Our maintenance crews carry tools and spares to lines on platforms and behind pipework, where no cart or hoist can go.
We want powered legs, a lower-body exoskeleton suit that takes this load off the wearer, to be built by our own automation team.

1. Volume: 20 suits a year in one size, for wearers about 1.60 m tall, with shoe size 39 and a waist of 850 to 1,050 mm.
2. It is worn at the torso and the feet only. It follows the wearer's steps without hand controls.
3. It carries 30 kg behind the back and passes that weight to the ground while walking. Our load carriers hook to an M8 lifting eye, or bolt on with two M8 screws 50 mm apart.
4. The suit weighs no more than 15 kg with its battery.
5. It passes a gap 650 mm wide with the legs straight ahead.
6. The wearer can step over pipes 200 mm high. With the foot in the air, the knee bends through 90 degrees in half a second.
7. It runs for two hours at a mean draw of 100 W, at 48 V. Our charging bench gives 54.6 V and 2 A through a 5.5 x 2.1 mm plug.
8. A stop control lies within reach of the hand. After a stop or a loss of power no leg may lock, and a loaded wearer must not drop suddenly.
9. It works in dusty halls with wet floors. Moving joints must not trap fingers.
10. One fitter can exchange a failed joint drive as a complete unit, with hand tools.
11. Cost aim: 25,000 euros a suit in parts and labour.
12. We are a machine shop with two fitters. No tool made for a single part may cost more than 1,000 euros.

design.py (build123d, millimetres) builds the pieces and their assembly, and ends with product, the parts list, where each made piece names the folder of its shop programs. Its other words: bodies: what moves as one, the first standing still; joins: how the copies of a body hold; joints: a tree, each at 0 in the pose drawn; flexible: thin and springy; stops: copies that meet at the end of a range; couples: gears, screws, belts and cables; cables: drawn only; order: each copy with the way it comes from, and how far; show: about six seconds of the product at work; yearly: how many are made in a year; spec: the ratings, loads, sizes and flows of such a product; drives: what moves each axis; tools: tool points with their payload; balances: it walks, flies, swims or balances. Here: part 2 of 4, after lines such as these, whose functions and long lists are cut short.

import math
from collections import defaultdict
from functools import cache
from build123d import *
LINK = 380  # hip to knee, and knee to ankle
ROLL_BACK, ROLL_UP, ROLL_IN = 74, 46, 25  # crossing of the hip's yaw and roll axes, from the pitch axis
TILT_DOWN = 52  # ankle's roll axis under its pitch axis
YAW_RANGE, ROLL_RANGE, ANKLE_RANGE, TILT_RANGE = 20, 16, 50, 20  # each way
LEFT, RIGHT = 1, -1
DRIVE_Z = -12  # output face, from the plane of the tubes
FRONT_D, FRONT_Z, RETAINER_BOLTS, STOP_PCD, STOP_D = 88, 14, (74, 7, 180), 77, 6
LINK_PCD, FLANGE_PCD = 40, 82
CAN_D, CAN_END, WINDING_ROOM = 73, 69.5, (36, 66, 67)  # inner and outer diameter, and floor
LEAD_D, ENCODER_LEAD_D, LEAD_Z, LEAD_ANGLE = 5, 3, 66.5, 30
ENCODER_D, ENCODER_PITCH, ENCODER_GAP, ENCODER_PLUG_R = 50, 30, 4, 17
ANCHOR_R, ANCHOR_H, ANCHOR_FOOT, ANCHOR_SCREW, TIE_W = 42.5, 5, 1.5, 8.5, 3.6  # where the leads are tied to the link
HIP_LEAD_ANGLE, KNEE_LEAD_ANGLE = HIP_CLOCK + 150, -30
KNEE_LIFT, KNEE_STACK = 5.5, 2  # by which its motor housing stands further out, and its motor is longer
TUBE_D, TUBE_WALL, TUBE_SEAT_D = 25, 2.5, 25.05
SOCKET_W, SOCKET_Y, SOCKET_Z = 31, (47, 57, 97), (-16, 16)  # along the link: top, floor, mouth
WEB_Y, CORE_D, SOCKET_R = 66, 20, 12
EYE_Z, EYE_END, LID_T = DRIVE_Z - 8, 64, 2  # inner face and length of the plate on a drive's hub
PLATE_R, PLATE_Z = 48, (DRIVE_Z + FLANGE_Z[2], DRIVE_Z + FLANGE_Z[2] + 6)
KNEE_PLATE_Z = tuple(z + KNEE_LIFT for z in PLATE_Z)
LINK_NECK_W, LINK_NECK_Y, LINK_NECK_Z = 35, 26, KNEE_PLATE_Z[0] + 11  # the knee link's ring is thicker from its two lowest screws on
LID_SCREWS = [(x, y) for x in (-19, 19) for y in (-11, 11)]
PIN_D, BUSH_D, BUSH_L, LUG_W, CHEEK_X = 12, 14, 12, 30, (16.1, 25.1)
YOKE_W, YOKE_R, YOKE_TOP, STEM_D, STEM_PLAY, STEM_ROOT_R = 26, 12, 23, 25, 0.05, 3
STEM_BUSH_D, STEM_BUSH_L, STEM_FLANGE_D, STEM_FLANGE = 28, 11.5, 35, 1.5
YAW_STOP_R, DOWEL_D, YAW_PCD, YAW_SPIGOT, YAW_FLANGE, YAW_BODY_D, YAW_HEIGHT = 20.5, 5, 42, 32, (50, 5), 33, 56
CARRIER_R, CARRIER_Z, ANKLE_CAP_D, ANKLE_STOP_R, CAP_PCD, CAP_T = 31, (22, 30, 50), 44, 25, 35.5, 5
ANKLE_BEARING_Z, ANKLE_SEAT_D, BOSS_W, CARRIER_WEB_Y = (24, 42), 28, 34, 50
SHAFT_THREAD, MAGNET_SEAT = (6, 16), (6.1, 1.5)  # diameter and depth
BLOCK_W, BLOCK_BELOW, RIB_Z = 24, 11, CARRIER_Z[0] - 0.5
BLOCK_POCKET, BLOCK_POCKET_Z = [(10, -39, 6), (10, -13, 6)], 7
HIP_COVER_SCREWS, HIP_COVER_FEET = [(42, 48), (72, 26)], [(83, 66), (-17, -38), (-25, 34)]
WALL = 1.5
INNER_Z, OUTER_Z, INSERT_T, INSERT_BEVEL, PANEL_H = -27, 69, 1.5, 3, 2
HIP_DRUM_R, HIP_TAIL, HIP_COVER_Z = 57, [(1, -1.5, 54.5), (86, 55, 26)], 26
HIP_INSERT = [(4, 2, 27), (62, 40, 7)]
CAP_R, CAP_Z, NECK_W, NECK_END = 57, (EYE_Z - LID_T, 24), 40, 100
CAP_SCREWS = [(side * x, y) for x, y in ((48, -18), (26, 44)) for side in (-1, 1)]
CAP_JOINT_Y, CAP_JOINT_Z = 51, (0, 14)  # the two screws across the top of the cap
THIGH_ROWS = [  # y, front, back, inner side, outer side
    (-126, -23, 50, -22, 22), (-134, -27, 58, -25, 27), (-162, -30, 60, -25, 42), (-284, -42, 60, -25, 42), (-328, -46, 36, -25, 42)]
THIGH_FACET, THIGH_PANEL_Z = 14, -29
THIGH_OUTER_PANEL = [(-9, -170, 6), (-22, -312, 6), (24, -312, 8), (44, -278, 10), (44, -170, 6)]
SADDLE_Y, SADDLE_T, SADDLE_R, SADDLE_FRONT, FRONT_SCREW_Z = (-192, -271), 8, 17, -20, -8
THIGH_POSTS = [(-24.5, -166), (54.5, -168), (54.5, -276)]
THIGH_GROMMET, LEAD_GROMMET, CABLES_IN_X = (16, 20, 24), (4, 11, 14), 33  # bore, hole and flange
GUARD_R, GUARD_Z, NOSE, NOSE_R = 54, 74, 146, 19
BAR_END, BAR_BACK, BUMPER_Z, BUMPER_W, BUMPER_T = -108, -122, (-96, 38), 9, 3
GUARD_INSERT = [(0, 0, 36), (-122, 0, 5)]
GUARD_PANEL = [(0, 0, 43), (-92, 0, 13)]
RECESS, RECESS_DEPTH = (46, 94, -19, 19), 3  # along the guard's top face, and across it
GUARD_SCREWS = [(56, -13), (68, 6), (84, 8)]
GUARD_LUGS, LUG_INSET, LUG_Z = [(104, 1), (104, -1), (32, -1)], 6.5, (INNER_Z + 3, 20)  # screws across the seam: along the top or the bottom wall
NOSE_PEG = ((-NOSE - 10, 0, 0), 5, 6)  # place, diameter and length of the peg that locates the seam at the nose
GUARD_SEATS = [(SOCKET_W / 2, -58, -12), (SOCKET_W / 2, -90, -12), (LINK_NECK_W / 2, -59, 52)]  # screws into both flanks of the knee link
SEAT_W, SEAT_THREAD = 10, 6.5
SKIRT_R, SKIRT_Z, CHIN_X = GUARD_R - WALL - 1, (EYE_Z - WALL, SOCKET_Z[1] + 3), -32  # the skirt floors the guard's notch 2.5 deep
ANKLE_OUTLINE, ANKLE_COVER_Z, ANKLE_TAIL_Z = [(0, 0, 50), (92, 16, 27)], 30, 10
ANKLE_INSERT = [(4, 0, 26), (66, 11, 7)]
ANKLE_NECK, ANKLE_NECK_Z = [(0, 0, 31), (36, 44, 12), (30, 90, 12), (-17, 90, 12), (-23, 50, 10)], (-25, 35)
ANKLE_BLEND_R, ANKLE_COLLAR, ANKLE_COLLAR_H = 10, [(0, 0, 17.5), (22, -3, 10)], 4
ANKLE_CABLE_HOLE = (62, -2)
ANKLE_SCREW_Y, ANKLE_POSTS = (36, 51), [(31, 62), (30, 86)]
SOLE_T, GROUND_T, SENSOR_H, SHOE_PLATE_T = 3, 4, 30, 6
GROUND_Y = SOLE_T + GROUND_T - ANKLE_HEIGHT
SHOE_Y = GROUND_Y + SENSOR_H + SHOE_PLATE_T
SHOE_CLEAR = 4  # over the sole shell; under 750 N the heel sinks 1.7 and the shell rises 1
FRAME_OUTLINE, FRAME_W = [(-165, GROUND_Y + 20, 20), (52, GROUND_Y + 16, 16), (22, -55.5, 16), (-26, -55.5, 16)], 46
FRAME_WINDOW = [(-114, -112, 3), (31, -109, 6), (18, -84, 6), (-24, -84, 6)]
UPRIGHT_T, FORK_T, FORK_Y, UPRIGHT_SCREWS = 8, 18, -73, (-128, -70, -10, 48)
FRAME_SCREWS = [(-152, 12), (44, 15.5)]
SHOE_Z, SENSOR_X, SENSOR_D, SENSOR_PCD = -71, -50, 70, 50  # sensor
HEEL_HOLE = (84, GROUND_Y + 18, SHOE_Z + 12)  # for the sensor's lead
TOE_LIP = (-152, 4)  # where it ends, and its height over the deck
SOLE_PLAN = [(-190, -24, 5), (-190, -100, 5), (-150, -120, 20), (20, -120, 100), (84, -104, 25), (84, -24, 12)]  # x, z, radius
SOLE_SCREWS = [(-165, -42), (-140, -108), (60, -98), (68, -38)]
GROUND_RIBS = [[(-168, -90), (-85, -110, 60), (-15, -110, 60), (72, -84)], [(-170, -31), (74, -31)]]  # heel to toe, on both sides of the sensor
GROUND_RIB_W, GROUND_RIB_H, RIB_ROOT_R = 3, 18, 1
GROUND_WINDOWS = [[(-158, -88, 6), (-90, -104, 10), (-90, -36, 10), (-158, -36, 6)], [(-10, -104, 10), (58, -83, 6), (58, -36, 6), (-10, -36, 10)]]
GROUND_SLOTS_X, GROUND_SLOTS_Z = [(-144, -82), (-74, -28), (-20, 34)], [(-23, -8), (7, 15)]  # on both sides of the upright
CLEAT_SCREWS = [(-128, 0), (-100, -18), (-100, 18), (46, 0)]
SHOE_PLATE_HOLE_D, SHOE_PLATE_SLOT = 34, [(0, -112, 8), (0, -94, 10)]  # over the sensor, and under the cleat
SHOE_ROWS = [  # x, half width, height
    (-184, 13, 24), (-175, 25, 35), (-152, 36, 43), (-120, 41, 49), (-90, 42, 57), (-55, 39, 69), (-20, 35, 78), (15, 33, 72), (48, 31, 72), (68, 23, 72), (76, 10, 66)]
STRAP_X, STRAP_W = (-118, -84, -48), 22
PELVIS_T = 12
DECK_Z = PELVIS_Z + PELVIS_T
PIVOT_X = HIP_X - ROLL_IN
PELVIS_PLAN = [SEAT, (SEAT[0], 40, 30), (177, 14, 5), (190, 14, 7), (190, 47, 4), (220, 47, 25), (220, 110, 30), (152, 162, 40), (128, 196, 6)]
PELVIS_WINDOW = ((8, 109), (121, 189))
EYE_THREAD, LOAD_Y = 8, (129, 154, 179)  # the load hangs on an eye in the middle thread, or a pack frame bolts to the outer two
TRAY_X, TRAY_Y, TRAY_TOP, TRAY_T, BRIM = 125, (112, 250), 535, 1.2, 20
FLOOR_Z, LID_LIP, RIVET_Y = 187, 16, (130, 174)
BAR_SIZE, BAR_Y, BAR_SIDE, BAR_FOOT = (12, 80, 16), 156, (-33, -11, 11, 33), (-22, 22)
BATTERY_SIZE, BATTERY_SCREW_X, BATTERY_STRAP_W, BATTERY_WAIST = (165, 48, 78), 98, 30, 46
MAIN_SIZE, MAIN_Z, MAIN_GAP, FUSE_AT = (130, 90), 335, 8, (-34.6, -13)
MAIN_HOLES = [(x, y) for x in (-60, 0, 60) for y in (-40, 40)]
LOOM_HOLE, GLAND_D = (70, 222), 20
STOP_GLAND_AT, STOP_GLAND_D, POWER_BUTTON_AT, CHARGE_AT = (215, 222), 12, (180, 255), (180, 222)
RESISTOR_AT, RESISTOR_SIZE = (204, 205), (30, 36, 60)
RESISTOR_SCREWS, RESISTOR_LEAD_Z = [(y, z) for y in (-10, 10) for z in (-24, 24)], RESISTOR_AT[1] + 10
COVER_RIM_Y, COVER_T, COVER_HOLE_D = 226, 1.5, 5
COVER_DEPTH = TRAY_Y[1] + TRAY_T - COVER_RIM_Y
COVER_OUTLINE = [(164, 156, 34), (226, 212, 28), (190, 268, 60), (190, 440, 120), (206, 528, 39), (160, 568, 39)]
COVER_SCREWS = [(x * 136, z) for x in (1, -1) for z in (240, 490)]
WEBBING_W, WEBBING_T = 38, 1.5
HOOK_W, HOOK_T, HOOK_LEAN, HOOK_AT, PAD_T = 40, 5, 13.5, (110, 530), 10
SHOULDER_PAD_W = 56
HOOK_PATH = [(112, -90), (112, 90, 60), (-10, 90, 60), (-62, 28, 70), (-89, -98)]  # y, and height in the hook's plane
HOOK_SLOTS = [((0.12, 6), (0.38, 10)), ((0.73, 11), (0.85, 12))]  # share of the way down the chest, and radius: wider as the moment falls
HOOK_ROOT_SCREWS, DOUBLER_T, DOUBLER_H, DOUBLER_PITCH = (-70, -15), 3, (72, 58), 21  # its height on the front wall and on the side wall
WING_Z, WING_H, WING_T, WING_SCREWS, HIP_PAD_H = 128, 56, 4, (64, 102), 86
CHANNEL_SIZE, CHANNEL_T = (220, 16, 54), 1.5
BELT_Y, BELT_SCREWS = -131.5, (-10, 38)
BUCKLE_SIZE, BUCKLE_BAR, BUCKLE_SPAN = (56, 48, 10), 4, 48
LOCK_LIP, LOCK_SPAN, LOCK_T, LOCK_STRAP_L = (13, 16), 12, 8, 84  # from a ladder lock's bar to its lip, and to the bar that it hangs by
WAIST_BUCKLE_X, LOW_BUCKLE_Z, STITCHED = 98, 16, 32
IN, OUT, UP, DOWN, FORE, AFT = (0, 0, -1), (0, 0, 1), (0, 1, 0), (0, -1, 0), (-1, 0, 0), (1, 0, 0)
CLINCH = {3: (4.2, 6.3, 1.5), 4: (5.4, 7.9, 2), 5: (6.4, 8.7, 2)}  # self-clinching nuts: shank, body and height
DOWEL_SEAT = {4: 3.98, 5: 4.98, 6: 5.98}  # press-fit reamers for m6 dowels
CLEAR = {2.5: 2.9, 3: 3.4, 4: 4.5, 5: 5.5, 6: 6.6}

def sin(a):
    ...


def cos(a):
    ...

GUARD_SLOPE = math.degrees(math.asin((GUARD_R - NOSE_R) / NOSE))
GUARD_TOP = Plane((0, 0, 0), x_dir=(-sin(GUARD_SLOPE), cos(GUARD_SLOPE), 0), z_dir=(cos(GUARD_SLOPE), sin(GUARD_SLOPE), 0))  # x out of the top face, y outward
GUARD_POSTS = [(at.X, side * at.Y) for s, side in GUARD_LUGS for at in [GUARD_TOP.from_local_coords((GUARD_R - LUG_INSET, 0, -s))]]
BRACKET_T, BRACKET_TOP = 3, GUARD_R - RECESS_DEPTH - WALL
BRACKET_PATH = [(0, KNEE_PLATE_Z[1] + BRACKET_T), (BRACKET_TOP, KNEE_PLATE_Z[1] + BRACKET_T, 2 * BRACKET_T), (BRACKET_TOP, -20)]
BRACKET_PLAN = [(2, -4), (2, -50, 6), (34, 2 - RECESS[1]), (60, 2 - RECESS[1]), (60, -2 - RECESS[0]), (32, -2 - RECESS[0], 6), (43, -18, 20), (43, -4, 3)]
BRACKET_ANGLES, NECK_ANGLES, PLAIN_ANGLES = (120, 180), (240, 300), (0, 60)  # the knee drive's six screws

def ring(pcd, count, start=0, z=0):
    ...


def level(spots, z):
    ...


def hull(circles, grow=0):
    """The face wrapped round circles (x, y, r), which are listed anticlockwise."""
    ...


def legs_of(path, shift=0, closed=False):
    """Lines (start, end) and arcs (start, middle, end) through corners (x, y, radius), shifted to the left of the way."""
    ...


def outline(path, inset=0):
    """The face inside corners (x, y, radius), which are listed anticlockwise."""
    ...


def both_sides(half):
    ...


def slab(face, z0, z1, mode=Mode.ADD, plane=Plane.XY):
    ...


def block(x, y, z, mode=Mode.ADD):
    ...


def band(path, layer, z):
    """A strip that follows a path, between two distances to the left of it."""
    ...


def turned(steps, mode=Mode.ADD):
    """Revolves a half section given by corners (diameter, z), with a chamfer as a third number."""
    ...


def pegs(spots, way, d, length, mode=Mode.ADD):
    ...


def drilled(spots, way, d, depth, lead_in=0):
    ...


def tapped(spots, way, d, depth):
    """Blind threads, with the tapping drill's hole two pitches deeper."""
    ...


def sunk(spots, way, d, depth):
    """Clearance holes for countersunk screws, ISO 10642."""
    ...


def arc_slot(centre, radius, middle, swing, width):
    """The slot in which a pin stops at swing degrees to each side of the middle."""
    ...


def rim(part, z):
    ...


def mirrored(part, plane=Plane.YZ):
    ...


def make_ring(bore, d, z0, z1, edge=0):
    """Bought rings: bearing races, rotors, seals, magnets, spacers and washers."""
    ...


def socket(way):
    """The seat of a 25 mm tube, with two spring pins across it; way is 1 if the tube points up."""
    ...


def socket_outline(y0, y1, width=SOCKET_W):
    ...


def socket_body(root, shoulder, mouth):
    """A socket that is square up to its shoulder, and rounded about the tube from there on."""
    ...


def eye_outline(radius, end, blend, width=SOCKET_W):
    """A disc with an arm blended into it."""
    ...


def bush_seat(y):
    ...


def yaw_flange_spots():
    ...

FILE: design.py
def make_yaw_housing():
    with BuildPart() as housing:
        turned([(STEM_BUSH_D, 0, 1), (YAW_SPIGOT - 0.02, 0, 0.3), (YAW_SPIGOT - 0.02, PELVIS_T), (YAW_FLANGE[0], PELVIS_T), (YAW_FLANGE[0], PELVIS_T + YAW_FLANGE[1], 0.5),
                (YAW_BODY_D, PELVIS_T + YAW_FLANGE[1], 0.8), (YAW_BODY_D, YAW_HEIGHT, 0.3), (STEM_BUSH_D, YAW_HEIGHT, 1)])
        drilled(yaw_flange_spots(), OUT, CLEAR[4], YAW_FLANGE[1])
    return housing.part


def make_stem_cap():
    with BuildPart() as cap:
        turned([(CLEAR[6], 0), (STEM_FLANGE_D, 0), (STEM_FLANGE_D, 5, 2), (CLEAR[6], 5, (2.24 * 6 - CLEAR[6]) / 2)])
    return cap.part


def make_roll_pin():
    with BuildPart() as pin:
        groove, d = 2 * CHEEK_X[1] + 0.1, PIN_D - 0.04
        turned([(6.5, -2), (16, -2, 0.5), (16, 0), (d, 0), (d, groove), (9, groove), (9, groove + 1.15), (d, groove + 1.15), (d, groove + 3.5, 0.5), (6.5, groove + 3.5)])  # groove for DIN 6799 9
    return pin.part


def make_bush(bore, d, length, flange, thick):
    with BuildPart() as bush:
        turned([(bore, -thick), (flange, -thick), (flange, 0), (d + 0.04, 0), (d + 0.04, length - thick, 0.3), (bore, length - thick)])  # a press fit in H7
    return bush.part


def make_yaw_bush():
    """A wrapped bush, whose flange is turned out round the stem's root."""
    with BuildPart() as bush:
        bore, seat, top = STEM_D / 2, STEM_BUSH_D / 2 + 0.02, STEM_BUSH_L - STEM_FLANGE  # a press fit in H7
        revolve(Plane.XZ * outline([(bore, -STEM_FLANGE, STEM_ROOT_R), (STEM_FLANGE_D / 2, -STEM_FLANGE), (STEM_FLANGE_D / 2, 0), (seat, 0, 1), (seat, top, 0.5), (bore, top)]), Axis.Z)
    return bush.part


# ======== Ankle and foot

def make_ankle_carrier():
    with BuildPart() as carrier:
        socket_body(CARRIER_R, SOCKET_Y[1], SOCKET_Y[2])
        slab(eye_outline(CARRIER_R, CARRIER_WEB_Y, 9), *CARRIER_Z[:2])
        slab(socket_outline(CARRIER_R, CARRIER_WEB_Y), SOCKET_Z[0], CARRIER_Z[1])
        slab(outline(both_sides([(BOSS_W / 2, -BOSS_W / 2, 5), (BOSS_W / 2, BOSS_W / 2, 5)])), *CARRIER_Z[1:])
        socket(1)
        drilled([(0, 0, CARRIER_Z[2])], IN, ANKLE_SEAT_D, CARRIER_Z[2] - ANKLE_BEARING_Z[0], 0.5)  # seats for two 6001
        drilled([(0, 0, CARRIER_Z[2])], IN, ANKLE_SEAT_D - 4, CARRIER_Z[2] - CARRIER_Z[0])
        slab(arc_slot((0, 0), ANKLE_STOP_R, -90, ANKLE_RANGE, STOP_D + 0.2), *CARRIER_Z[:2], Mode.SUBTRACT)
        tapped(ring(CAP_PCD, 4, 45, CARRIER_Z[2]), IN, 3, 9)
        for a in (-1, 1):
            tapped([(a * SOCKET_W / 2, y, FRONT_SCREW_Z) for y in ANKLE_SCREW_Y], (-a, 0, 0), 3, 8)
    return carrier.part


def make_ankle_shaft():
    with BuildPart() as shaft:
        top = CARRIER_Z[2] + CAP_T
        turned([(0, -5.5), (11.99, -5.5, 0.5), (11.99, CARRIER_Z[2]), (16, CARRIER_Z[2]), (16, top + 0.5, 0.5), (0, top + 0.5)])
        drilled([(0, 0, top + 0.5)], IN, *MAGNET_SEAT)
        tapped([(0, 0, -5.5)], OUT, *SHAFT_THREAD)
    return shaft.part


def make_ankle_spacer():
    return make_ring(12.1, 16, ANKLE_BEARING_Z[0] + 8, ANKLE_BEARING_Z[1], 0.3)


def make_ankle_cap():
    with BuildPart() as cap:
        turned([(24, 0), (ANKLE_CAP_D, 0), (ANKLE_CAP_D, CAP_T, 0.3), (24, CAP_T, 0.3)])
        sunk(ring(CAP_PCD, 4, 45, CAP_T), IN, 3, CAP_T)
        drilled(ring(ENCODER_PITCH, 2, 90, CAP_T), IN, 2.5, CAP_T)
    return cap.part


def make_ankle_block():
    with BuildPart() as cross:
        slab(outline(both_sides([(LUG_W / 2, -TILT_DOWN - BLOCK_BELOW, 4), (LUG_W / 2, LUG_W / 2 - 2, 12)])), -BLOCK_W / 2, BLOCK_W / 2)
        slab(hull([(0, 0, 9.5), (0, -ANKLE_STOP_R, 6.5)]), 0, RIB_Z)  # carries the stop pin right up to its slot
        pegs([(0, 0, 0)], OUT, 16.5, ANKLE_BEARING_Z[0])
        drilled([(0, 0, ANKLE_BEARING_Z[0])], IN, 12, ANKLE_BEARING_Z[0] + 6, 0.3)
        sunk([(0, 0, -BLOCK_W / 2)], OUT, 6, BLOCK_W / 2)
        slab(outline(both_sides(BLOCK_POCKET)), -BLOCK_W / 2, BLOCK_POCKET_Z, Mode.SUBTRACT)
        drilled([(0, -ANKLE_STOP_R, RIB_Z)], IN, DOWEL_SEAT[STOP_D], 10.5, 0.3)
        bush_seat(-TILT_DOWN)
    return cross.part


def make_foot_upright():
    """The ankle block meets the floor of the fork at each end of the roll."""
    with BuildPart() as upright:
        floor, top = -TILT_DOWN - BLOCK_BELOW * cos(TILT_RANGE) - BLOCK_W / 2 * sin(TILT_RANGE), FORK_T / 2 - TILT_DOWN
        a, b = CHEEK_X
        slab(outline([(-140, GROUND_Y, 1), (56, GROUND_Y, 1), (56, -118, 10), (38, -76, 10), (b, -68, 6), (b, top, 1), (a, top, 1), (a, floor, 4.5),
                      (-a, floor, 4.5), (-a, top, 1), (-b, top, 1), (-b, -64, 6), (-140, -106, 6)]), -FORK_T / 2, FORK_T / 2)
        slab(hull(FRAME_WINDOW, WALL + 1), -FORK_T / 2, FORK_T / 2, Mode.SUBTRACT)
        for side in (-1, 1):
            block((-150, 60), (GROUND_Y, FORK_Y), (side * UPRIGHT_T / 2, side * FORK_T), Mode.SUBTRACT)
        drilled([(b, -TILT_DOWN, 0)], FORE, PIN_D, 2 * b, 0.5)
        tapped([(x, GROUND_Y, 0) for x in UPRIGHT_SCREWS], UP, 4, 10)
    return upright.part


def sensor_spots(start):
    return [(SENSOR_X + x, SHOE_Z + z) for x, z, _ in ring(SENSOR_PCD, 4, start)]


def frame_spots():
    return [(x, a * z) for x, z in FRAME_SCREWS for a in (-1, 1)]


GROUND_PLAN = [(-174, 20, 8), (-174, -99, 4), (-147, -115, 18), (20, -115, 95), (79, -100, 20), (79, -25, 6), (60, -16, 14), (60, 20, 8)]
PLAN = Plane((0, 0, 0), x_dir=(1, 0, 0), z_dir=(0, -1, 0))  # a sketch of x and z, extruded downward


def make_left_ground_plate():
    """Seen from below: y is the leg's z."""
    with BuildPart() as plate:
        slab(outline(GROUND_PLAN), 0, GROUND_T)
        for rib in GROUND_RIBS:
            band(rib, (-GROUND_RIB_W / 2, GROUND_RIB_W / 2), (-GROUND_RIB_H, 0))
        deck = plate.faces().filter_by(Plane.XY).group_by(Axis.Z)[1][0]
        fillet([edge for root in deck.inner_wires() for edge in root.edges()], RIB_ROOT_R)
        for window in GROUND_WINDOWS:
            slab(outline(window), 0, GROUND_T, Mode.SUBTRACT)
        for x0, x1 in GROUND_SLOTS_X:
            for z0, z1 in GROUND_SLOTS_Z:
                r = (z1 - z0) / 2
                slab(hull([(x0 + r, z0 + r, r), (x1 - r, z0 + r, r)]), 0, GROUND_T, Mode.SUBTRACT)
        sunk(level(sensor_spots(45), GROUND_T), IN, 4, GROUND_T)
        sunk([(x, 0, GROUND_T) for x in UPRIGHT_SCREWS], IN, 4, GROUND_T)
        drilled(level(SOLE_SCREWS + frame_spots(), 0), OUT, CLEAR[3], GROUND_T)
    return plate.part


def make_right_ground_plate():
    return mirrored(make_left_ground_plate())


def make_sole():
    with BuildPart() as sole:
        slab(outline(GROUND_PLAN, -2), -SOLE_T / 2, SOLE_T / 2)
        drilled(level(SOLE_SCREWS + frame_spots(), -SOLE_T / 2), OUT, 7, SOLE_T)
        drilled(level(sensor_spots(45) + [(x, 0) for x in UPRIGHT_SCREWS], -SOLE_T / 2), OUT, 10, SOLE_T)  # every screw comes out with the sole in place
    return sole.part


SHOE_PLATE_PLAN = both_sides([(12, -146, 10), (33, -112, 20), (33, -22, 20), (20, 58, 14)])  # across, along


def make_shoe_plate():
    with BuildPart() as plate:
        slab(outline(SHOE_PLATE_PLAN), 0, SHOE_PLATE_T)
        drilled([(0, SENSOR_X, 0)], OUT, SHOE_PLATE_HOLE_D, SHOE_PLATE_T)
        slab(hull(SHOE_PLATE_SLOT), 0, SHOE_PLATE_T, Mode.SUBTRACT)
        sunk([(z - SHOE_Z, x, SHOE_PLATE_T) for x, z in sensor_spots(45)], IN, 4, SHOE_PLATE_T)
        drilled([(z, x, 0) for x, z in CLEAT_SCREWS], OUT, CLEAR[5], SHOE_PLATE_T)  # three-hole cleat pattern, and the heel
    return plate.part


def make_force_sensor():
    with BuildPart() as sensor:
        turned([(0, 0), (SENSOR_D, 0, 1), (SENSOR_D, SENSOR_H - 8), (SENSOR_D - 12, SENSOR_H - 8), (SENSOR_D - 12, SENSOR_H - 7), (SENSOR_D - 6, SENSOR_H - 7), (SENSOR_D - 6, SENSOR_H, 1), (0, SENSOR_H)])
        tapped(ring(SENSOR_PCD, 4, 45), OUT, 4, 8)
        tapped(ring(SENSOR_PCD, 4, 45, SENSOR_H), IN, 4, 8)
    return sensor.part


def shoe_section(x, half, height, base=0):
    points = [(x, half * a, base + (height - base) * b) for a, b in ((0.9, 0), (1, 0.3), (0.82, 0.7), (0.42, 0.95), (0, 1), (-0.42, 0.95), (-0.82, 0.7), (-1, 0.3), (-0.9, 0))]
    return Wire([Edge.make_spline(points, parameters=list(range(9))), Edge.make_line(points[-1], points[0])])


@cache
def shoe_last():
    return Solid.make_loft([shoe_section(*row) for row in SHOE_ROWS])


def make_shoe():
    """A cycling shoe, z up from its sole; one last for both feet."""
    with BuildPart() as shoe:
        add(shoe_last())
        add(Solid.make_loft([shoe_section(x, half - 4, height - 4, 10) for x, half, height in SHOE_ROWS[1:-1]]), mode=Mode.SUBTRACT)
        slab(hull([(-6, 0, 21), (42, 0, 22)]), 40, 90, Mode.SUBTRACT)
        drilled([(x, z, 0) for x, z in CLEAT_SCREWS], OUT, 5, 8)
    return shoe.part


def make_shoe_strap(x):
    with BuildPart() as strap:
        rows = []
        for at in (x - STRAP_W / 2, x + STRAP_W / 2):
            a, b = next(pair for pair in zip(SHOE_ROWS, SHOE_ROWS[1:]) if pair[1][0] > at)
            rows.append([at] + [a[k] + (b[k] - a[k]) * (at - a[0]) / (b[0] - a[0]) + 3 for k in (1, 2)])
        add(Solid.make_loft([shoe_section(*row) for row in rows]))
        block((x - STRAP_W, x + STRAP_W), (-60, 60), (-1, 0.6 * rows[0][2]), Mode.SUBTRACT)
        add(shoe_last(), mode=Mode.SUBTRACT)
    return strap.part


# ======== Covers

def pod(face, z0, z1, lean, edge):
    """A drum or teardrop that narrows outward, with its outer edge rounded."""
    with BuildPart() as body:
        extrude(Plane.XY.offset(z0) * face, z1 - z0, dir=OUT, taper=lean)
        fillet(rim(body.part, z1), edge)
    return body.part


def bevelled(base, top, z0, z1, mode=Mode.ADD):
    add(Solid.make_loft([Plane.XY.offset(z) * face.outer_wire() for face, z in ((base, z0), (top, z1))], ruled=True), mode=mode)


def insert_recess(circles, face=OUTER_Z):
    bevelled(hull(circles, 0.3), hull(circles, 0.3 + 2 * INSERT_BEVEL), face - INSERT_T, face + INSERT_T, Mode.SUBTRACT)


ROOF_Z, GUARD_ROOF_Z = (z - INSERT_T - WALL for z in (OUTER_Z, GUARD_Z))


def make_insert(circles):
    with BuildPart() as insert:
        slab(hull(circles), -INSERT_T / 2, INSERT_T / 2)
    return insert.part


def make_hip_insert():
    return make_insert(HIP_INSERT)


def make_knee_insert():
    return make_insert(GUARD_INSERT)


def make_ankle_insert():
    return make_insert(ANKLE_INSERT)


@cache
def make_left_hip_cover():
    with BuildPart() as cover:
        for inset, top, mode in ((0, OUTER_Z, Mode.ADD), (WALL, ROOF_Z, Mode.SUBTRACT)):
            add(pod(Face(Wire.make_circle(HIP_DRUM_R - inset)), HIP_COVER_Z, top, 6, 9 - inset), mode=mode)
            add(pod(hull(HIP_TAIL, -inset), HIP_COVER_Z, top, 8, 9 - inset), mode=mode)
        pegs(level(HIP_COVER_SCREWS, PLATE_Z[1]), OUT, 8, ROOF_Z - PLATE_Z[1] + 0.5)
        pegs(level(HIP_COVER_FEET, PLATE_Z[1]), OUT, 6, ROOF_Z - PLATE_Z[1] + 0.5)
        drilled(level(HIP_COVER_SCREWS, PLATE_Z[1]), OUT, 2.3, 10)
        insert_recess(HIP_INSERT)
    return cover.part


def make_right_hip_cover():
    return mirrored(make_left_hip_cover())


def cap_outline(inset):
    with BuildSketch() as shape:
        Circle(CAP_R - inset)
        add(outline(both_sides([(NECK_W / 2 - inset, inset - NECK_END, 3), (NECK_W / 2 - inset, 0)])))
        fillet(shape.vertices().filter_by(lambda v: abs(math.hypot(v.X, v.Y) - CAP_R + inset) < 1e-3 and v.Y < -1), 6 + inset)
    return shape.face()


def cap_half(head_z, thread_z):
    """One half of the ring round the hip drive, which comes off with the drive in place."""
    with BuildPart() as cap:
        slab(cap_outline(0), *CAP_Z)
        block((-NECK_W, NECK_W), (-NECK_END - 1, -CAP_R - 5), (SOCKET_Z[1] + WALL + 0.5, CAP_Z[1]), Mode.SUBTRACT)
        slab(cap_outline(WALL), CAP_Z[0], SOCKET_Z[1] + 0.5, Mode.SUBTRACT)
        drilled([(0, 0, CAP_Z[0])], OUT, 2 * (CAP_R - WALL - 1), CAP_Z[1] - CAP_Z[0] - WALL)
        drilled([(0, 0, CAP_Z[0])], OUT, FRONT_D + 3, CAP_Z[1] - CAP_Z[0])
        slab(hull([(0, 0, TUBE_D / 2 + 1), (0, -30, TUBE_D / 2 + 1)]), NECK_END - WALL - 1, NECK_END + 1, Mode.SUBTRACT, PLAN)
        pegs(level(CAP_SCREWS, EYE_Z), OUT, 9, 14)
        drilled(level(CAP_SCREWS, EYE_Z), OUT, 2.3, 9)
        split(bisect_by=Plane.YZ)  # parting
        pegs([(0, CAP_JOINT_Y, z) for z in CAP_JOINT_Z], AFT, 9, 11)
        drilled([(0, CAP_JOINT_Y, thread_z)], AFT, 2.3, 9)
        drilled([(0, CAP_JOINT_Y, head_z)], AFT, CLEAR[3], 3)
        drilled([(3, CAP_JOINT_Y, head_z)], AFT, 6.2, CAP_R)
    return cap.part


def make_hip_cap_a():
    return cap_half(*CAP_JOINT_Z)


def make_hip_cap_b():
    return mirrored(cap_half(*reversed(CAP_JOINT_Z)))


def make_hip_lid():
    with BuildPart() as lid:
        slab(cap_outline(WALL + 0.3), CAP_Z[0], EYE_Z)
        drilled(level(CAP_SCREWS + LID_SCREWS, EYE_Z), IN, CLEAR[3], LID_T)
    return lid.part


def thigh_body(inset):
    sections = []
    for k, (y, front, back, inner, outer) in enumerate(THIGH_ROWS):
        y += inset * ((k == len(THIGH_ROWS) - 1) - (k == 0))
        plan = [(front, inner, 5), (back, inner, 5), (back, outer - 9, 6), (back - 9, outer, 6), (front + THIGH_FACET, outer, 6), (front, outer - THIGH_FACET, 6)]
        sections.append(PLAN.offset(-y) * outline(plan, inset * 1.1).outer_wire())
    with BuildPart() as body:
        add(Solid.make_loft(sections, ruled=True))
        drilled([(0, -LINK, -60)], OUT, 2 * (GUARD_R + 3 + inset), 120)
    return body.part


def front_boss(x, y, face):
    """A counterbored boss from a cover's front wall, at x, in to the face that it is screwed to."""
    pegs([(face, y, FRONT_SCREW_Z)], FORE, 10, face - x - 1)
    drilled([(face, y, FRONT_SCREW_Z)], FORE, CLEAR[3], 5)
    drilled([(face - 4, y, FRONT_SCREW_Z)], FORE, 6.4, 40)


def thigh_front(y):
    a, b = next(pair for pair in zip(THIGH_ROWS, THIGH_ROWS[1:]) if pair[1][0] < y)
    return a[1] + (b[1] - a[1]) * (y - a[0]) / (b[0] - a[0])


def half_of(shell, posts, z, side):
    """One half of a cover that parts at the plane of the tubes, with the posts for its screws; z is how far they reach."""
    with BuildPart() as half:
        add(shell)
        split(bisect_by=Plane.XY, keep=Keep.TOP if side == OUT else Keep.BOTTOM)
        pegs(level(posts, 0), side, 9.5 if side == IN else 9, abs(z))
        if side == OUT:
            drilled(level(posts, 0), OUT, 2.3, 9)
        else:
            drilled(level(posts, 0), IN, CLEAR[3], 3)
            drilled(level(posts, -3), IN, 6.2, 40)
    return half.part


SLOPE_TOP, SLOPE_END = (Vector(back, y) for y, _, back, *_ in THIGH_ROWS[-2:])  # the shell's sloping back wall
CABLES_IN = Plane((CABLES_IN_X, THIGH_ROWS[0][0], 0), x_dir=AFT, z_dir=UP)
CABLES_OUT = Plane((SLOPE_TOP + SLOPE_END) / 2, x_dir=SLOPE_TOP - SLOPE_END, z_dir=(SLOPE_TOP - SLOPE_END).cross(Vector(OUT)))


@cache
def thigh_shell():
    inner, outer = THIGH_ROWS[2][3:]
    panel = [(-14, -140, 6), (-30, -316, 6), (12, -312, 8), (47, -276, 10), (47, -140, 6)]
    with BuildPart() as shell:
        block((CHIN_X, -SOCKET_W / 2), (-LINK, THIGH_ROWS[-1][0]), (EYE_Z - 2, SOCKET_Z[1] + 2))  # a chin over the guard's notch, which wipes fingers off it
        drilled([(0, -LINK, -60)], OUT, 2 * (GUARD_R + 3), 120)
        add(thigh_body(0))
        extrude(Plane.XY.offset(inner) * outline(panel), inner - THIGH_PANEL_Z, dir=IN, taper=35)
        bevelled(outline(THIGH_OUTER_PANEL), outline(THIGH_OUTER_PANEL, PANEL_H), outer, outer + PANEL_H)
        add(thigh_body(WALL), mode=Mode.SUBTRACT)
        slab(outline(panel, 4), THIGH_PANEL_Z + WALL, inner + 4, Mode.SUBTRACT)
        slab(outline(THIGH_OUTER_PANEL, PANEL_H + 1), outer - 4, outer + PANEL_H - WALL, Mode.SUBTRACT)
        drilled([(0, THIGH_ROWS[0][0] + 1, 0)], DOWN, TUBE_D + 2, 6)
        block((-SOCKET_W / 2 - 1, SOCKET_W / 2 + 1), (-LINK, -LINK + SOCKET_Y[2] - 25), (EYE_Z - 1, SOCKET_Z[1] + 1), Mode.SUBTRACT)
        for port in (CABLES_IN, CABLES_OUT):
            drilled([port.offset(1).origin], -port.z_dir, THIGH_GROMMET[1], 5)
        for y in SADDLE_Y:
            front_boss(thigh_front(y), y, SADDLE_FRONT)
    return shell.part


@cache
def make_left_thigh_shell():
    return half_of(thigh_shell(), THIGH_POSTS, 12, OUT)


@cache
def make_left_thigh_lid():
    return half_of(thigh_shell(), THIGH_POSTS, THIGH_ROWS[2][3] + 1, IN)


def make_right_thigh_shell():
    return mirrored(make_left_thigh_shell())


def make_right_thigh_lid():
    return mirrored(make_left_thigh_lid())


def guard_body(inset):
    """The teardrop round the knee, its bar across the shin, and its neck round the shank's socket."""
    circles, w = [(0, 0, GUARD_R), (-NOSE + 3 * inset, 0, NOSE_R + 0.4 * inset)], NECK_W / 2 - inset
    with BuildPart() as bar:
        slab(hull(circles, -inset), BAR_END + inset, 0)
        block((BAR_BACK - inset, 100), (-100, 100), (BAR_END, 0), Mode.SUBTRACT)
        fillet(bar.edges().filter_by(Axis.Z).group_by(Axis.X)[-1], 7 - inset)
        fillet(rim(bar.part, BAR_END + inset), 6 - inset)
    with BuildPart() as neck:
        slab(outline([(-NECK_END, -21, 3), (-20, -21), (-20, LINK_NECK_Z + 3.5), (-WEB_Y - 4, LINK_NECK_Z + 3.5, 4), (-WEB_Y - 16, 21, 4), (-NECK_END, 21, 3)], inset), -w, w, plane=Plane.YZ)
    with BuildPart() as body:
        top = GUARD_ROOF_Z if inset else GUARD_Z
        slab(hull(circles, -inset), INNER_Z + inset, top)
        fillet(rim(body.part, top), 14 - inset)
        fillet(rim(body.part, INNER_Z + inset), 4 - inset)
        add([bar.part, neck.part])
    return body.part


def guard_spots(height):
    return [GUARD_TOP.from_local_coords((height, z, -s)) for s, z in GUARD_SCREWS]


@cache
def guard_shell():
    s0, s1, z0, z1 = RECESS
    top = Plane((0, 0, 0), x_dir=-GUARD_TOP.z_dir, z_dir=GUARD_TOP.x_dir)
    pocket = outline([(s0, z0, 3), (s1, z0, 3), (s1, z1, 3), (s0, z1, 3)])
    with BuildPart() as shell:
        add(guard_body(0))
        bevelled(hull(GUARD_PANEL), hull(GUARD_PANEL, -PANEL_H), INNER_Z, INNER_Z - PANEL_H)
        add(guard_body(WALL), mode=Mode.SUBTRACT)
        slab(hull(GUARD_PANEL, -PANEL_H - 1), INNER_Z - PANEL_H + WALL, INNER_Z + 4, Mode.SUBTRACT)
        slab(outline([(s0, z0, 3), (s1, z0, 3), (s1, z1, 3), (s0, z1, 3)], -WALL), BRACKET_TOP, GUARD_R - 0.5, plane=top)
        slab(pocket, GUARD_R - RECESS_DEPTH, GUARD_R + 1, Mode.SUBTRACT, top)
        drilled(guard_spots(GUARD_R), -GUARD_TOP.x_dir, CLEAR[3], 8)
        sweep_of_thigh = [(0, 0), (80 * cos(-56), 80 * sin(-56)), (110, 0), (80, 80), (0, 80)]
        slab(outline(sweep_of_thigh), EYE_Z - 2, SOCKET_Z[1] + 2, Mode.SUBTRACT)
        slab(outline([(-22, EYE_Z - 2, 12), (10, EYE_Z - 2), (10, SOCKET_Z[1] + 2), (-22, SOCKET_Z[1] + 2, 12)]), -80, -20, Mode.SUBTRACT, PLAN)
        drilled([(0, -NECK_END - 1, 0)], UP, TUBE_D + 2, 5)
        for x, y, z in GUARD_SEATS:  # ribs on both flanks of the knee link, 64 apart across it, take the bar's moment
            span = (SOCKET_Z[0] - 4, 0) if z < 0 else (KNEE_PLATE_Z[0], LINK_NECK_Z + 3)
            for a in (-1, 1):
                block((a * x, a * (NECK_W / 2 - 1)), (y - SEAT_W / 2, y + SEAT_W / 2), span)
                drilled([(a * x, y, z)], (a, 0, 0), CLEAR[3], NECK_W / 2 - x)
        for way in (IN, OUT):
            pegs([NOSE_PEG[0]], way, NOSE_PEG[1] + 4, NOSE_PEG[2] + 2)
        for (x, y), (_, side) in zip(GUARD_POSTS, GUARD_LUGS):  # each post is one with the wall, so that both halves work as one box
            with Locations(Pos(x, y, LUG_Z[0]) * Rot(0, 0, side * (90 + GUARD_SLOPE))):
                Box(LUG_INSET - 1, 8, LUG_Z[1] - LUG_Z[0], align=(Align.MIN, Align.CENTER, Align.MIN))
        leads = hull([(0, z, LEAD_D) for z in (SOCKET_Z[1] - LEAD_D, DRIVE_Z + KNEE_LIFT + LEAD_Z + 2)])  # a slot, so that the cover lifts off its leads
        slab(leads, ANCHOR_R, GUARD_R + 1, Mode.SUBTRACT, Plane.YZ.rotated((0, 0, KNEE_LEAD_ANGLE)))
        slab(bumper_outline(0.3), -NOSE - NOSE_R - 1, -NOSE - NOSE_R + BUMPER_T + 0.5, Mode.SUBTRACT, Plane.YZ)
        insert_recess(GUARD_INSERT, GUARD_Z)
    return shell.part


def bumper_outline(grow=0):
    return hull([(0, z, BUMPER_W / 2) for z in BUMPER_Z], grow)


@cache
def make_left_knee_cover():
    with BuildPart() as cover:
        spot, d, length = NOSE_PEG
        add(half_of(guard_shell(), GUARD_POSTS, LUG_Z[1], OUT))
        drilled([spot], OUT, d + 0.3, length + 2, 0.5)
    return cover.part


@cache
def make_left_knee_guard():
    with BuildPart() as guard:
        spot, d, length = NOSE_PEG
        add(half_of(guard_shell(), GUARD_POSTS, INNER_Z + 1, IN))
        pegs([spot], OUT, d, length)
    return guard.part


def make_right_knee_cover():
    return mirrored(make_left_knee_cover())


def make_right_knee_guard():
    return mirrored(make_left_knee_guard())


def make_knee_skirt():
    """Rides on the thigh, close inside the guard, and floors its notch at every angle of the knee."""
    with BuildPart() as skirt:
        turned([(0, SKIRT_Z[0]), (2 * SKIRT_R, SKIRT_Z[0], 0.5), (2 * SKIRT_R, SKIRT_Z[1], 0.5), (2 * (SKIRT_R - WALL), SKIRT_Z[1]), (2 * (SKIRT_R - WALL), EYE_Z, 2), (0, EYE_Z)])
        block((WALL - SOCKET_W / 2, SKIRT_R), (-SKIRT_R, SKIRT_R), SKIRT_Z, Mode.SUBTRACT)
        block((-SOCKET_W / 2 - 0.5, SKIRT_R), (-SKIRT_R, SKIRT_R), (EYE_Z, SKIRT_Z[1]), Mode.SUBTRACT)
        drilled(level(LID_SCREWS[:2], EYE_Z), IN, CLEAR[3], WALL)
    return skirt.part


def make_knee_bumper():
    with BuildPart() as bumper:
        slab(bumper_outline(), 0, BUMPER_T)
    return bumper.part


def make_shin_pad():
    with BuildPart() as pad:
        slab(outline(both_sides([(16, BAR_END + 8, 5), (16, INNER_Z - 3, 5)])), 0, PAD_T)
    return pad.part


def knee_spots(angles, z):
    return [ring(FLANGE_PCD, 1, a, z)[0] for a in angles]

def make_left_guard_bracket():
    """x is out of the guard's top face, y outward, z backward along that face."""
    with BuildPart() as bracket:
        band(BRACKET_PATH, (-BRACKET_T, 0), (-RECESS[1] + 2, 0))
        spots = [GUARD_TOP.to_local_coords(Vector(spot)) for spot in knee_spots(BRACKET_ANGLES, KNEE_PLATE_Z[1])]
        slab(outline(BRACKET_PLAN), -100, 100, Mode.INTERSECT, PLAN)
        drilled([(0, KNEE_PLATE_Z[1] - 1, 0)], UP, CAN_D + 0.6, BRACKET_T + 2)
        drilled(spots, UP, CLEAR[4], BRACKET_T)
        drilled([(BRACKET_TOP, z, -s) for s, z in GUARD_SCREWS], FORE, CLINCH[3][0], BRACKET_T)
    return bracket.part


def make_right_guard_bracket():
    return mirrored(make_left_guard_bracket(), Plane.XY)


def ankle_body(inset):
    with BuildPart() as neck:
        slab(hull(ANKLE_NECK, -inset), ANKLE_NECK_Z[0] + inset, ANKLE_NECK_Z[1] - inset)
        fillet(rim(neck.part, ANKLE_NECK_Z[1] - inset), 8 - inset)
        fillet(rim(neck.part, ANKLE_NECK_Z[0] + inset), 5 - inset)
    with BuildPart() as under:
        slab(outline([(-70, -70), (140, -70), (140, 10 + inset), (20, 10 + inset), (20, 70), (-70, 70)]), 0, ANKLE_COVER_Z + inset)
        add(neck.part, mode=Mode.SUBTRACT)
    with BuildPart() as body:
        add(pod(hull(ANKLE_OUTLINE, -inset), ANKLE_TAIL_Z + inset, ROOF_Z if inset else OUTER_Z, 6, 9 - inset))
        add(neck.part)
        if not inset:
            fillet(body.edges(Select.NEW).filter_by(lambda e: e.bounding_box().max.Z > ANKLE_TAIL_Z + 3), ANKLE_BLEND_R)
        add(under.part, mode=Mode.SUBTRACT)
    return body.part


@cache
def ankle_shell():
    top = ANKLE_NECK[2][1] + ANKLE_NECK[2][2]
    with BuildPart() as shell:
        add(ankle_body(0))
        slab(hull(ANKLE_COLLAR), -top - ANKLE_COLLAR_H, 1 - top, plane=PLAN)
        add(ankle_body(WALL), mode=Mode.SUBTRACT)
        block((-60, 60), (-60, 6), (ANKLE_NECK_Z[0] + 4, ANKLE_COVER_Z), Mode.SUBTRACT)  # the foot swings here
        drilled([(0, 0, 0)], OUT, 2 * CARRIER_R + 4, ANKLE_COVER_Z + WALL)
        drilled([(0, top - 5, 0)], UP, TUBE_D + 2, ANKLE_COLLAR_H + 5)
        slab(hull([(12, -3, 6), (22, -3, 6)]), -top - ANKLE_COLLAR_H, -top + 5, Mode.SUBTRACT, PLAN)  # cable in
        drilled([(*ANKLE_CABLE_HOLE, ANKLE_COVER_Z - 1)], OUT, LEAD_GROMMET[1], 5)
        for y in ANKLE_SCREW_Y:
            front_boss(-32, y, -SOCKET_W / 2)
        insert_recess(ANKLE_INSERT)
    return shell.part


@cache
def make_left_ankle_cover():
    return half_of(ankle_shell(), ANKLE_POSTS, ANKLE_NECK_Z[1] - 1, OUT)


@cache
def make_left_ankle_lid():
    return half_of(ankle_shell(), ANKLE_POSTS, ANKLE_NECK_Z[0] + 1, IN)


def make_right_ankle_cover():
    return mirrored(make_left_ankle_cover())


def make_right_ankle_lid():
    return mirrored(make_left_ankle_lid())


def frame_body(inset):
    with BuildPart() as body:
        top = FRAME_W / 2 - inset
        slab(hull(FRAME_OUTLINE, -inset), 0, top)
        fillet(rim(body.part, top), 10 - inset)
        slab(hull(FRAME_WINDOW, inset), 0, top, Mode.SUBTRACT)
        extrude(Plane.XY.offset(FRAME_W / 2 + 1) * hull(FRAME_WINDOW, 7 + inset), 14, dir=IN, taper=28, mode=Mode.SUBTRACT)
    return body.part


@cache
def make_foot_cover_a():
    """The outer half of the left foot's side frame, and the inner half of the right foot's."""
    with BuildPart() as cover:
        add(frame_body(0))
        add(frame_body(WALL), mode=Mode.SUBTRACT)
        for x, z in FRAME_SCREWS:
            block((x - 4, x + 4), (GROUND_Y, GROUND_Y + 13), (z - 4, FRAME_W / 2 - 3.5))
        block((-141, 57), (GROUND_Y, GROUND_Y + 4), (0, UPRIGHT_T / 2 + 0.5), Mode.SUBTRACT)
        block((-CHEEK_X[0], CHEEK_X[0]), (-TILT_DOWN, -TILT_DOWN + 20), (0, 18.5), Mode.SUBTRACT)
        drilled([(x, GROUND_Y, z) for x, z in FRAME_SCREWS], UP, 2.3, 11)
    return cover.part


def make_foot_cover_b():
    return mirrored(make_foot_cover_a())


@cache
def make_left_sole_shell():
    """The white platform round the force sensor. It keeps clear of the shoe and its plate."""
    deck = SHOE_Y - SHOE_CLEAR

    def body(inset):
        rows = [(GROUND_Y, 1, 9), (GROUND_Y + 11, 0, 0), (deck - 7, 0, 2), (deck - inset, 2, 9)]  # height, drawn in all round, and at the toe
        plans = [[(x + toe * (x < -180), z, r) for x, z, r in SOLE_PLAN] for _, _, toe in rows]
        return Solid.make_loft([PLAN.offset(-y) * outline(plan, inset + more).outer_wire() for (y, more, _), plan in zip(rows, plans)], ruled=True)

    with BuildPart() as shell:
        lip, (end, height) = [(x + 2 * (x < -180), z, r) for x, z, r in SOLE_PLAN], TOE_LIP
        slab(outline(lip, 0.2), -deck - height, 8 - deck, plane=PLAN)
        slab(outline(lip, 0.2 + WALL), -deck - height, 8 - deck, Mode.SUBTRACT, PLAN)
        slab(outline([(end + 14, deck - 9), (100, deck - 9), (100, deck + 5), (end - 14, deck + 5)]), -200, 0, Mode.SUBTRACT)
        add(body(0))
        add(body(WALL), mode=Mode.SUBTRACT)
        slab(outline([(x, SHOE_Z - z, r) for z, x, r in SHOE_PLATE_PLAN], -3), -deck - 1, -deck + 4, Mode.SUBTRACT, PLAN)
        pegs([(x, GROUND_Y, z) for x, z in SOLE_SCREWS], UP, 8, deck - GROUND_Y - 1)
        drilled([(x, GROUND_Y, z) for x, z in SOLE_SCREWS], UP, 2.3, 11)
        drilled([HEEL_HOLE], FORE, LEAD_GROMMET[1], WALL + 1)
    return shell.part


def make_right_sole_shell():
    return mirrored(make_left_sole_shell())


# ======== Back frame

def bar_spots(side):
    return [(side * (TRAY_X - TRAY_T - BAR_SIZE[0] / 2), BAR_Y + y) for y in BAR_FOOT]


def yaw_spots(side):
    return [(side * PIVOT_X + x, ROLL_BACK + y) for x, y, _ in yaw_flange_spots()]


def make_pelvic_plate():
    with BuildPart() as plate:
        slab(outline(both_sides(PELVIS_PLAN)), 0, PELVIS_T)
        for side in (LEFT, RIGHT):
            (x0, x1), (y0, y1) = sorted(side * x for x in PELVIS_WINDOW[0]), PELVIS_WINDOW[1]
            slab(outline([(x0, y0, 10), (x1, y0, 10), (x1, y1, 10), (x0, y1, 10)]), 0, PELVIS_T, Mode.SUBTRACT)
            drilled([(side * PIVOT_X, ROLL_BACK, PELVIS_T)], IN, YAW_SPIGOT, PELVIS_T, 0.5)
            slab(arc_slot((side * PIVOT_X, ROLL_BACK), YAW_STOP_R, -90, YAW_RANGE, DOWEL_D + 0.2), 0, PELVIS_T, Mode.SUBTRACT)
            drilled(level(yaw_spots(side), 0), OUT, 4, PELVIS_T)
            drilled(level(bar_spots(side), 0), OUT, CLEAR[6], PELVIS_T)
        drilled([(0, y, 0) for y in LOAD_Y], OUT, EYE_THREAD, PELVIS_T)
    return plate.part


def make_tray_foot():
    with BuildPart() as bar:
        Box(*BAR_SIZE)
        drilled([(BAR_SIZE[0] / 2, y, 0) for y in BAR_SIDE], FORE, 5, BAR_SIZE[0])
        drilled([(0, y, BAR_SIZE[2] / 2) for y in BAR_FOOT], IN, 6, BAR_SIZE[2])
    return bar.part


def hook_plane(side):
    """x is backward and y up the hook, which leans outward."""
    return Plane((side * HOOK_AT[0], 0, HOOK_AT[1]), x_dir=(0, 1, 0), z_dir=(cos(HOOK_LEAN), 0, -side * sin(HOOK_LEAN)))


TRAY_PATH = [(-TRAY_X - BRIM, TRAY_Y[1]), (-TRAY_X, TRAY_Y[1], TRAY_T), (-TRAY_X, TRAY_Y[0], 2 * TRAY_T),
             (TRAY_X, TRAY_Y[0], 2 * TRAY_T), (TRAY_X, TRAY_Y[1], TRAY_T), (TRAY_X + BRIM, TRAY_Y[1])]
WALL_X, WALL_Y = TRAY_X - TRAY_T, TRAY_Y[0] + TRAY_T
BATTERY_Z = FLOOR_Z + TRAY_T + BATTERY_SIZE[2] / 2
RIVET_Z = (FLOOR_Z + 10, TRAY_TOP - 10)
DOUBLER_Z = HOOK_AT[1] + sum(HOOK_ROOT_SCREWS) / 2 * cos(HOOK_LEAN)
DOUBLER_RIVETS = [(RIVET_Y[0], DOUBLER_Z + z) for z in (-DOUBLER_PITCH, 0, DOUBLER_PITCH)]


def hook_spots(side):
    return [hook_plane(side).from_local_coords((WALL_Y, h, 0)) for h in HOOK_ROOT_SCREWS]


def wing_spots(side):
    return [(side * x, WALL_Y, WING_Z + z) for x in WING_SCREWS for z in (-18, 18)]


def resistor_spots():
    return [(WALL_X, RESISTOR_AT[0] + y, RESISTOR_AT[1] + z) for y, z in RESISTOR_SCREWS]


def make_tray():
    with BuildPart() as tray:
        band(TRAY_PATH, (0, TRAY_T), (DECK_Z, TRAY_TOP))
        slab(outline([(196, DECK_Z), (260, DECK_Z), (260, FLOOR_Z), (222, FLOOR_Z), (222, FLOOR_Z - 30)]), -200, 200, Mode.SUBTRACT, Plane.YZ)
        for side in (LEFT, RIGHT):
            side_holes = [(BAR_Y + y, DECK_Z + BAR_SIZE[2] / 2, CLEAR[5]) for y in BAR_SIDE] + [(y, z, 4.1) for y in RIVET_Y for z in RIVET_Z]
            for y, z, d in side_holes + [(y, z, 4.1) for y, z in DOUBLER_RIVETS]:
                drilled([(side * WALL_X, y, z)], (side, 0, 0), d, TRAY_T)
            drilled(hook_spots(side) + wing_spots(side), DOWN, CLEAR[5], TRAY_T)
            drilled([(side * BATTERY_SCREW_X, WALL_Y, BATTERY_Z)], DOWN, CLEAR[4], TRAY_T)
        drilled([(x, WALL_Y, MAIN_Z + z) for x, z in MAIN_HOLES], DOWN, CLINCH[3][0], TRAY_T)
        drilled([(x, TRAY_Y[1], z) for x, z in COVER_SCREWS], UP, CLINCH[4][0], TRAY_T)
        drilled([(-WALL_X, *STOP_GLAND_AT)], FORE, STOP_GLAND_D + 0.2, TRAY_T)
        drilled([(-WALL_X, *POWER_BUTTON_AT)], FORE, 16.2, TRAY_T)
        drilled([(-WALL_X, *CHARGE_AT)], FORE, 8.2, TRAY_T)
        drilled(resistor_spots(), AFT, CLEAR[4], TRAY_T)
        drilled([(WALL_X, RESISTOR_AT[0], RESISTOR_LEAD_Z)], AFT, 14, TRAY_T)
    return tray.part


LID_PATH = [(-WALL_X, -LID_LIP), (-WALL_X, 0, 2 * TRAY_T), (WALL_X, 0, 2 * TRAY_T), (WALL_X, -LID_LIP)]


def make_tray_top():
    """y is up, z forward."""
    with BuildPart() as lid:
        band(LID_PATH, (-TRAY_T, 0), (-TRAY_Y[1] + 1, -WALL_Y - TRAY_T - 0.1))
        block((3 - WALL_X, WALL_X - 3), (-TRAY_T, 0), (-WALL_Y - 2, -WALL_Y))  # butts on the front wall, between the tray's corners
        drilled([(-WALL_X, -10, -y) for y in RIVET_Y], AFT, 4.1, 2 * WALL_X)
    return lid.part


def make_tray_floor():
    with BuildPart() as floor:
        add(make_tray_top())
        drilled([(side * LOOM_HOLE[0], 0, -LOOM_HOLE[1]) for side in (LEFT, RIGHT)], DOWN, GLAND_D + 0.3, TRAY_T)
    return floor.part


STRAP_PATH = [(-BATTERY_SCREW_X - 9, 0), (-BATTERY_SIZE[0] / 2 - 0.5, 0, 2 * TRAY_T), (-BATTERY_SIZE[0] / 2 - 0.5, BATTERY_WAIST, TRAY_T),
              (BATTERY_SIZE[0] / 2 + 0.5, BATTERY_WAIST, TRAY_T), (BATTERY_SIZE[0] / 2 + 0.5, 0, 2 * TRAY_T), (BATTERY_SCREW_X + 9, 0)]


def make_battery_strap():
    with BuildPart() as strap:
        band(STRAP_PATH, (0, TRAY_T), (-BATTERY_STRAP_W / 2, BATTERY_STRAP_W / 2))
        drilled([(side * BATTERY_SCREW_X, 0, 0) for side in (LEFT, RIGHT)], UP, CLINCH[4][0], TRAY_T)
    return strap.part


def make_battery():
    with BuildPart() as battery:
        Box(*BATTERY_SIZE)
        fillet(battery.edges().filter_by(Axis.X), 9)
        block((-BATTERY_SIZE[0], BATTERY_SIZE[0]), (BATTERY_WAIST - BATTERY_SIZE[1] / 2 - 0.1, BATTERY_SIZE[1]), (-BATTERY_STRAP_W / 2 - 0.2, BATTERY_STRAP_W / 2 + 0.2), Mode.SUBTRACT)  # the strap lies here
        block((40, 58), (5, 14), (0, BATTERY_SIZE[2] / 2 + 8))  # XT60 socket
        block((10, 22), (6, 12), (0, BATTERY_SIZE[2] / 2 + 5))  # thermistor socket
        block((-60, -48), (6, 12), (0, BATTERY_SIZE[2] / 2 + 6))  # charging lead, to the protection board
    return battery.part


def make_brake_resistor():
    with BuildPart() as resistor:
        w, d, h = RESISTOR_SIZE
        block((0, w), (-d / 2, d / 2), (-h / 2, h / 2))
        for y in range(-12, 13, 6):
            block((w - 8, w), (y - 1.5, y + 1.5), (-h / 2, h / 2), Mode.SUBTRACT)
        tapped([(0, y, z) for y, z in RESISTOR_SCREWS], AFT, 4, 9)
    return resistor.part


def make_stop_button():
    with BuildPart() as button:
        turned([(0, -32), (14, -32), (14, -14), (16, -14), (16, 0), (22, 0), (22, 5, 1), (14, 5), (14, 10), (30, 10), (30, 20, 4), (0, 20)])
    return button.part


def make_power_button():
    with BuildPart() as button:
        turned([(0, -28), (14, -28), (14, -14), (16, -14), (16, 0), (19, 0), (19, 2, 0.5), (13, 2), (13, 1.5), (0, 1.5)])
    return button.part


def make_charge_socket():
    with BuildPart() as socket_body:
        turned([(0, -13), (6.5, -13), (6.5, -8), (8, -8), (8, 0), (10, 0), (10, 2), (5.7, 2), (5.7, -7), (2, -7), (2, 0), (0, 0)])
    return socket_body.part


def make_gland(d, across, bore):
    with BuildPart() as gland:
        slab(hexagon(across), 0, 4)
        turned([(0, -8), (d, -8), (d, 5.5), (across + 1, 5.5), (across + 1, 22, 3), (0, 22)])
        drilled([(0, 0, -8)], OUT, bore, 30)
    return gland.part


def make_thin_nut(d, across, high):
    with BuildPart() as nut:
        slab(hexagon(across), 0, high)
        drilled([(0, 0, 0)], OUT, d, high)
    return nut.part


def cover_body(inset, below=0):
    """The back cover's dish: z from its rim toward the back."""
    top = COVER_DEPTH + COVER_T
    profile = legs_of([(-below / 4, -below), (2, 8), (22, top), (60, top)], -inset)  # drawn in, and height
    plan = [(x, z - MAIN_Z, r) for x, z, r in both_sides(COVER_OUTLINE)]
    return Solid.make_loft([Plane.XY.offset(start.Y) * outline(plan, start.X).outer_wire() for start, _ in profile], ruled=True)


def make_back_cover():
    with BuildPart() as cover:
        add(cover_body(0))
        add(cover_body(COVER_T), mode=Mode.SUBTRACT)
        drilled([(x, z - MAIN_Z, COVER_DEPTH) for x, z in COVER_SCREWS], OUT, COVER_HOLE_D, COVER_T)
    return cover.part


# ======== Harness

def on_leg(path, k, share, shift=0):
    """A point on the straight that follows a path's corner k, and the way to its left."""
    a, b = [leg for leg in legs_of(path, shift) if len(leg) == 2][k]
    way = (b - a).normalized()
    return a + (b - a) * share, Vector(-way.Y, way.X)


def hook_bolts(shift):
    return [on_leg(HOOK_PATH, k, share, shift) for k, share in ((1, 0.5), (2, 0.5), (3, 0.55))]


def hook_holes(shift):
    return [(Vector(TRAY_Y[0] - shift, h), Vector(FORE)) for h in HOOK_ROOT_SCREWS] + hook_bolts(shift)


def make_shoulder_hook():
    with BuildPart() as hook:
        band(HOOK_PATH, (0, HOOK_T), (-HOOK_W / 2, HOOK_W / 2))
        for spot, way in hook_holes(0):
            drilled([spot], way, 5, HOOK_T)
        (start, inward), (end, _) = (on_leg(HOOK_PATH, 3, share) for share in (0, 1))
        for slot in HOOK_SLOTS:
            slab(hull([(share * (end - start).length, 0, r) for share, r in slot]), 0, HOOK_T, Mode.SUBTRACT, Plane(start, x_dir=end - start, z_dir=inward))
    return hook.part


DOUBLER_PATH = [(84, WALL_Y), (WALL_X, WALL_Y, 2 * DOUBLER_T), (WALL_X, RIVET_Y[0] + 9)]


def make_hook_doubler():
    """Takes a hook's moment round the tray's corner into its side wall. It lies either way up, for the left hook or the right."""
    with BuildPart() as doubler:
        band(DOUBLER_PATH, (0, DOUBLER_T), (-DOUBLER_H[1] / 2, DOUBLER_H[1] / 2))
        block((DOUBLER_PATH[0][0], WALL_X - 3 * DOUBLER_T), (WALL_Y, WALL_Y + DOUBLER_T), (-DOUBLER_H[0] / 2, DOUBLER_H[0] / 2))
        drilled([(x, y, a * (z - DOUBLER_Z)) for x, y, z in hook_spots(LEFT) for a in (-1, 1)], UP, CLEAR[5], DOUBLER_T)
        drilled([(WALL_X, y, z - DOUBLER_Z) for y, z in DOUBLER_RIVETS], FORE, 4.1, DOUBLER_T)
    return doubler.part


CHANNEL_PATH = both_sides([(-CHANNEL_SIZE[2] / 2, CHANNEL_SIZE[1]), (-CHANNEL_SIZE[2] / 2, 0, 2 * CHANNEL_T)])


def make_wing_doubler():
    """A channel behind the tray's wall, which ties the roots of both wings together. x is up, z across the body."""
    with BuildPart() as doubler:
        band(CHANNEL_PATH, (0, CHANNEL_T), (-CHANNEL_SIZE[0] / 2, CHANNEL_SIZE[0] / 2))
        drilled([(z - WING_Z, 0, x) for x, _, z in wing_spots(LEFT) + wing_spots(RIGHT)], UP, CLEAR[5], CHANNEL_T)
    return doubler.part


def make_shoulder_pad():
    with BuildPart() as pad:
        band(HOOK_PATH, (HOOK_T, HOOK_T + PAD_T), (-SHOULDER_PAD_W / 2, SHOULDER_PAD_W / 2))
    return pad.part


def eye(bar, out, side, length=STITCHED, lift=0):
    """Corners of webbing that comes along out, on that side of a bar, passes round it and lies back on itself for a length. lift: from the bar to the path."""
    r, wrap, back = BUCKLE_BAR / 2, BUCKLE_BAR / 2 + lift, RETURN - lift
    corners = ((-wrap, wrap, wrap), (-wrap, -wrap, wrap), (2 * r, -wrap, wrap), (6 * r, back, FOLD - lift), (length, back, 0))
    return [(*tuple(Vector(bar) + Vector(out) * along + Vector(side) * across)[:2], radius) for along, across, radius in corners]


FOLD = BUCKLE_BAR / 2 + WEBBING_T  # webbing's outer radius round a buckle's bar
RETURN = BUCKLE_BAR / 2 - 0.4  # from the bar's middle to the inner face of the strand that comes back
CHEST_WAY = (Vector(*HOOK_PATH[4]) - Vector(*HOOK_PATH[3][:2])).normalized()
CHEST_SIDE = Vector(CHEST_WAY.Y, -CHEST_WAY.X)
CHEST_BAR = Vector(*HOOK_PATH[4]) - CHEST_SIDE * BUCKLE_BAR / 2
CHEST_BAR += CHEST_WAY * ((BELT_Y - CHEST_BAR.X) / CHEST_WAY.X)
LOCK_FOOT = CHEST_BAR + CHEST_SIDE * (BUCKLE_BAR + WEBBING_T) - CHEST_WAY * math.sqrt(LOCK_STRAP_L ** 2 - (BUCKLE_BAR + WEBBING_T) ** 2)
LOCK = Plane(LOCK_FOOT - CHEST_WAY * LOCK_SPAN, x_dir=-CHEST_WAY, z_dir=IN)  # the chest's ladder lock: x up the strap, y toward the wearer
CHEST_PATH = [(46, HOOK_PATH[1][1]), *HOOK_PATH[2:4], *eye(LOCK.origin, LOCK.x_dir, LOCK.y_dir, LOCK_LIP[1], WEBBING_T)]
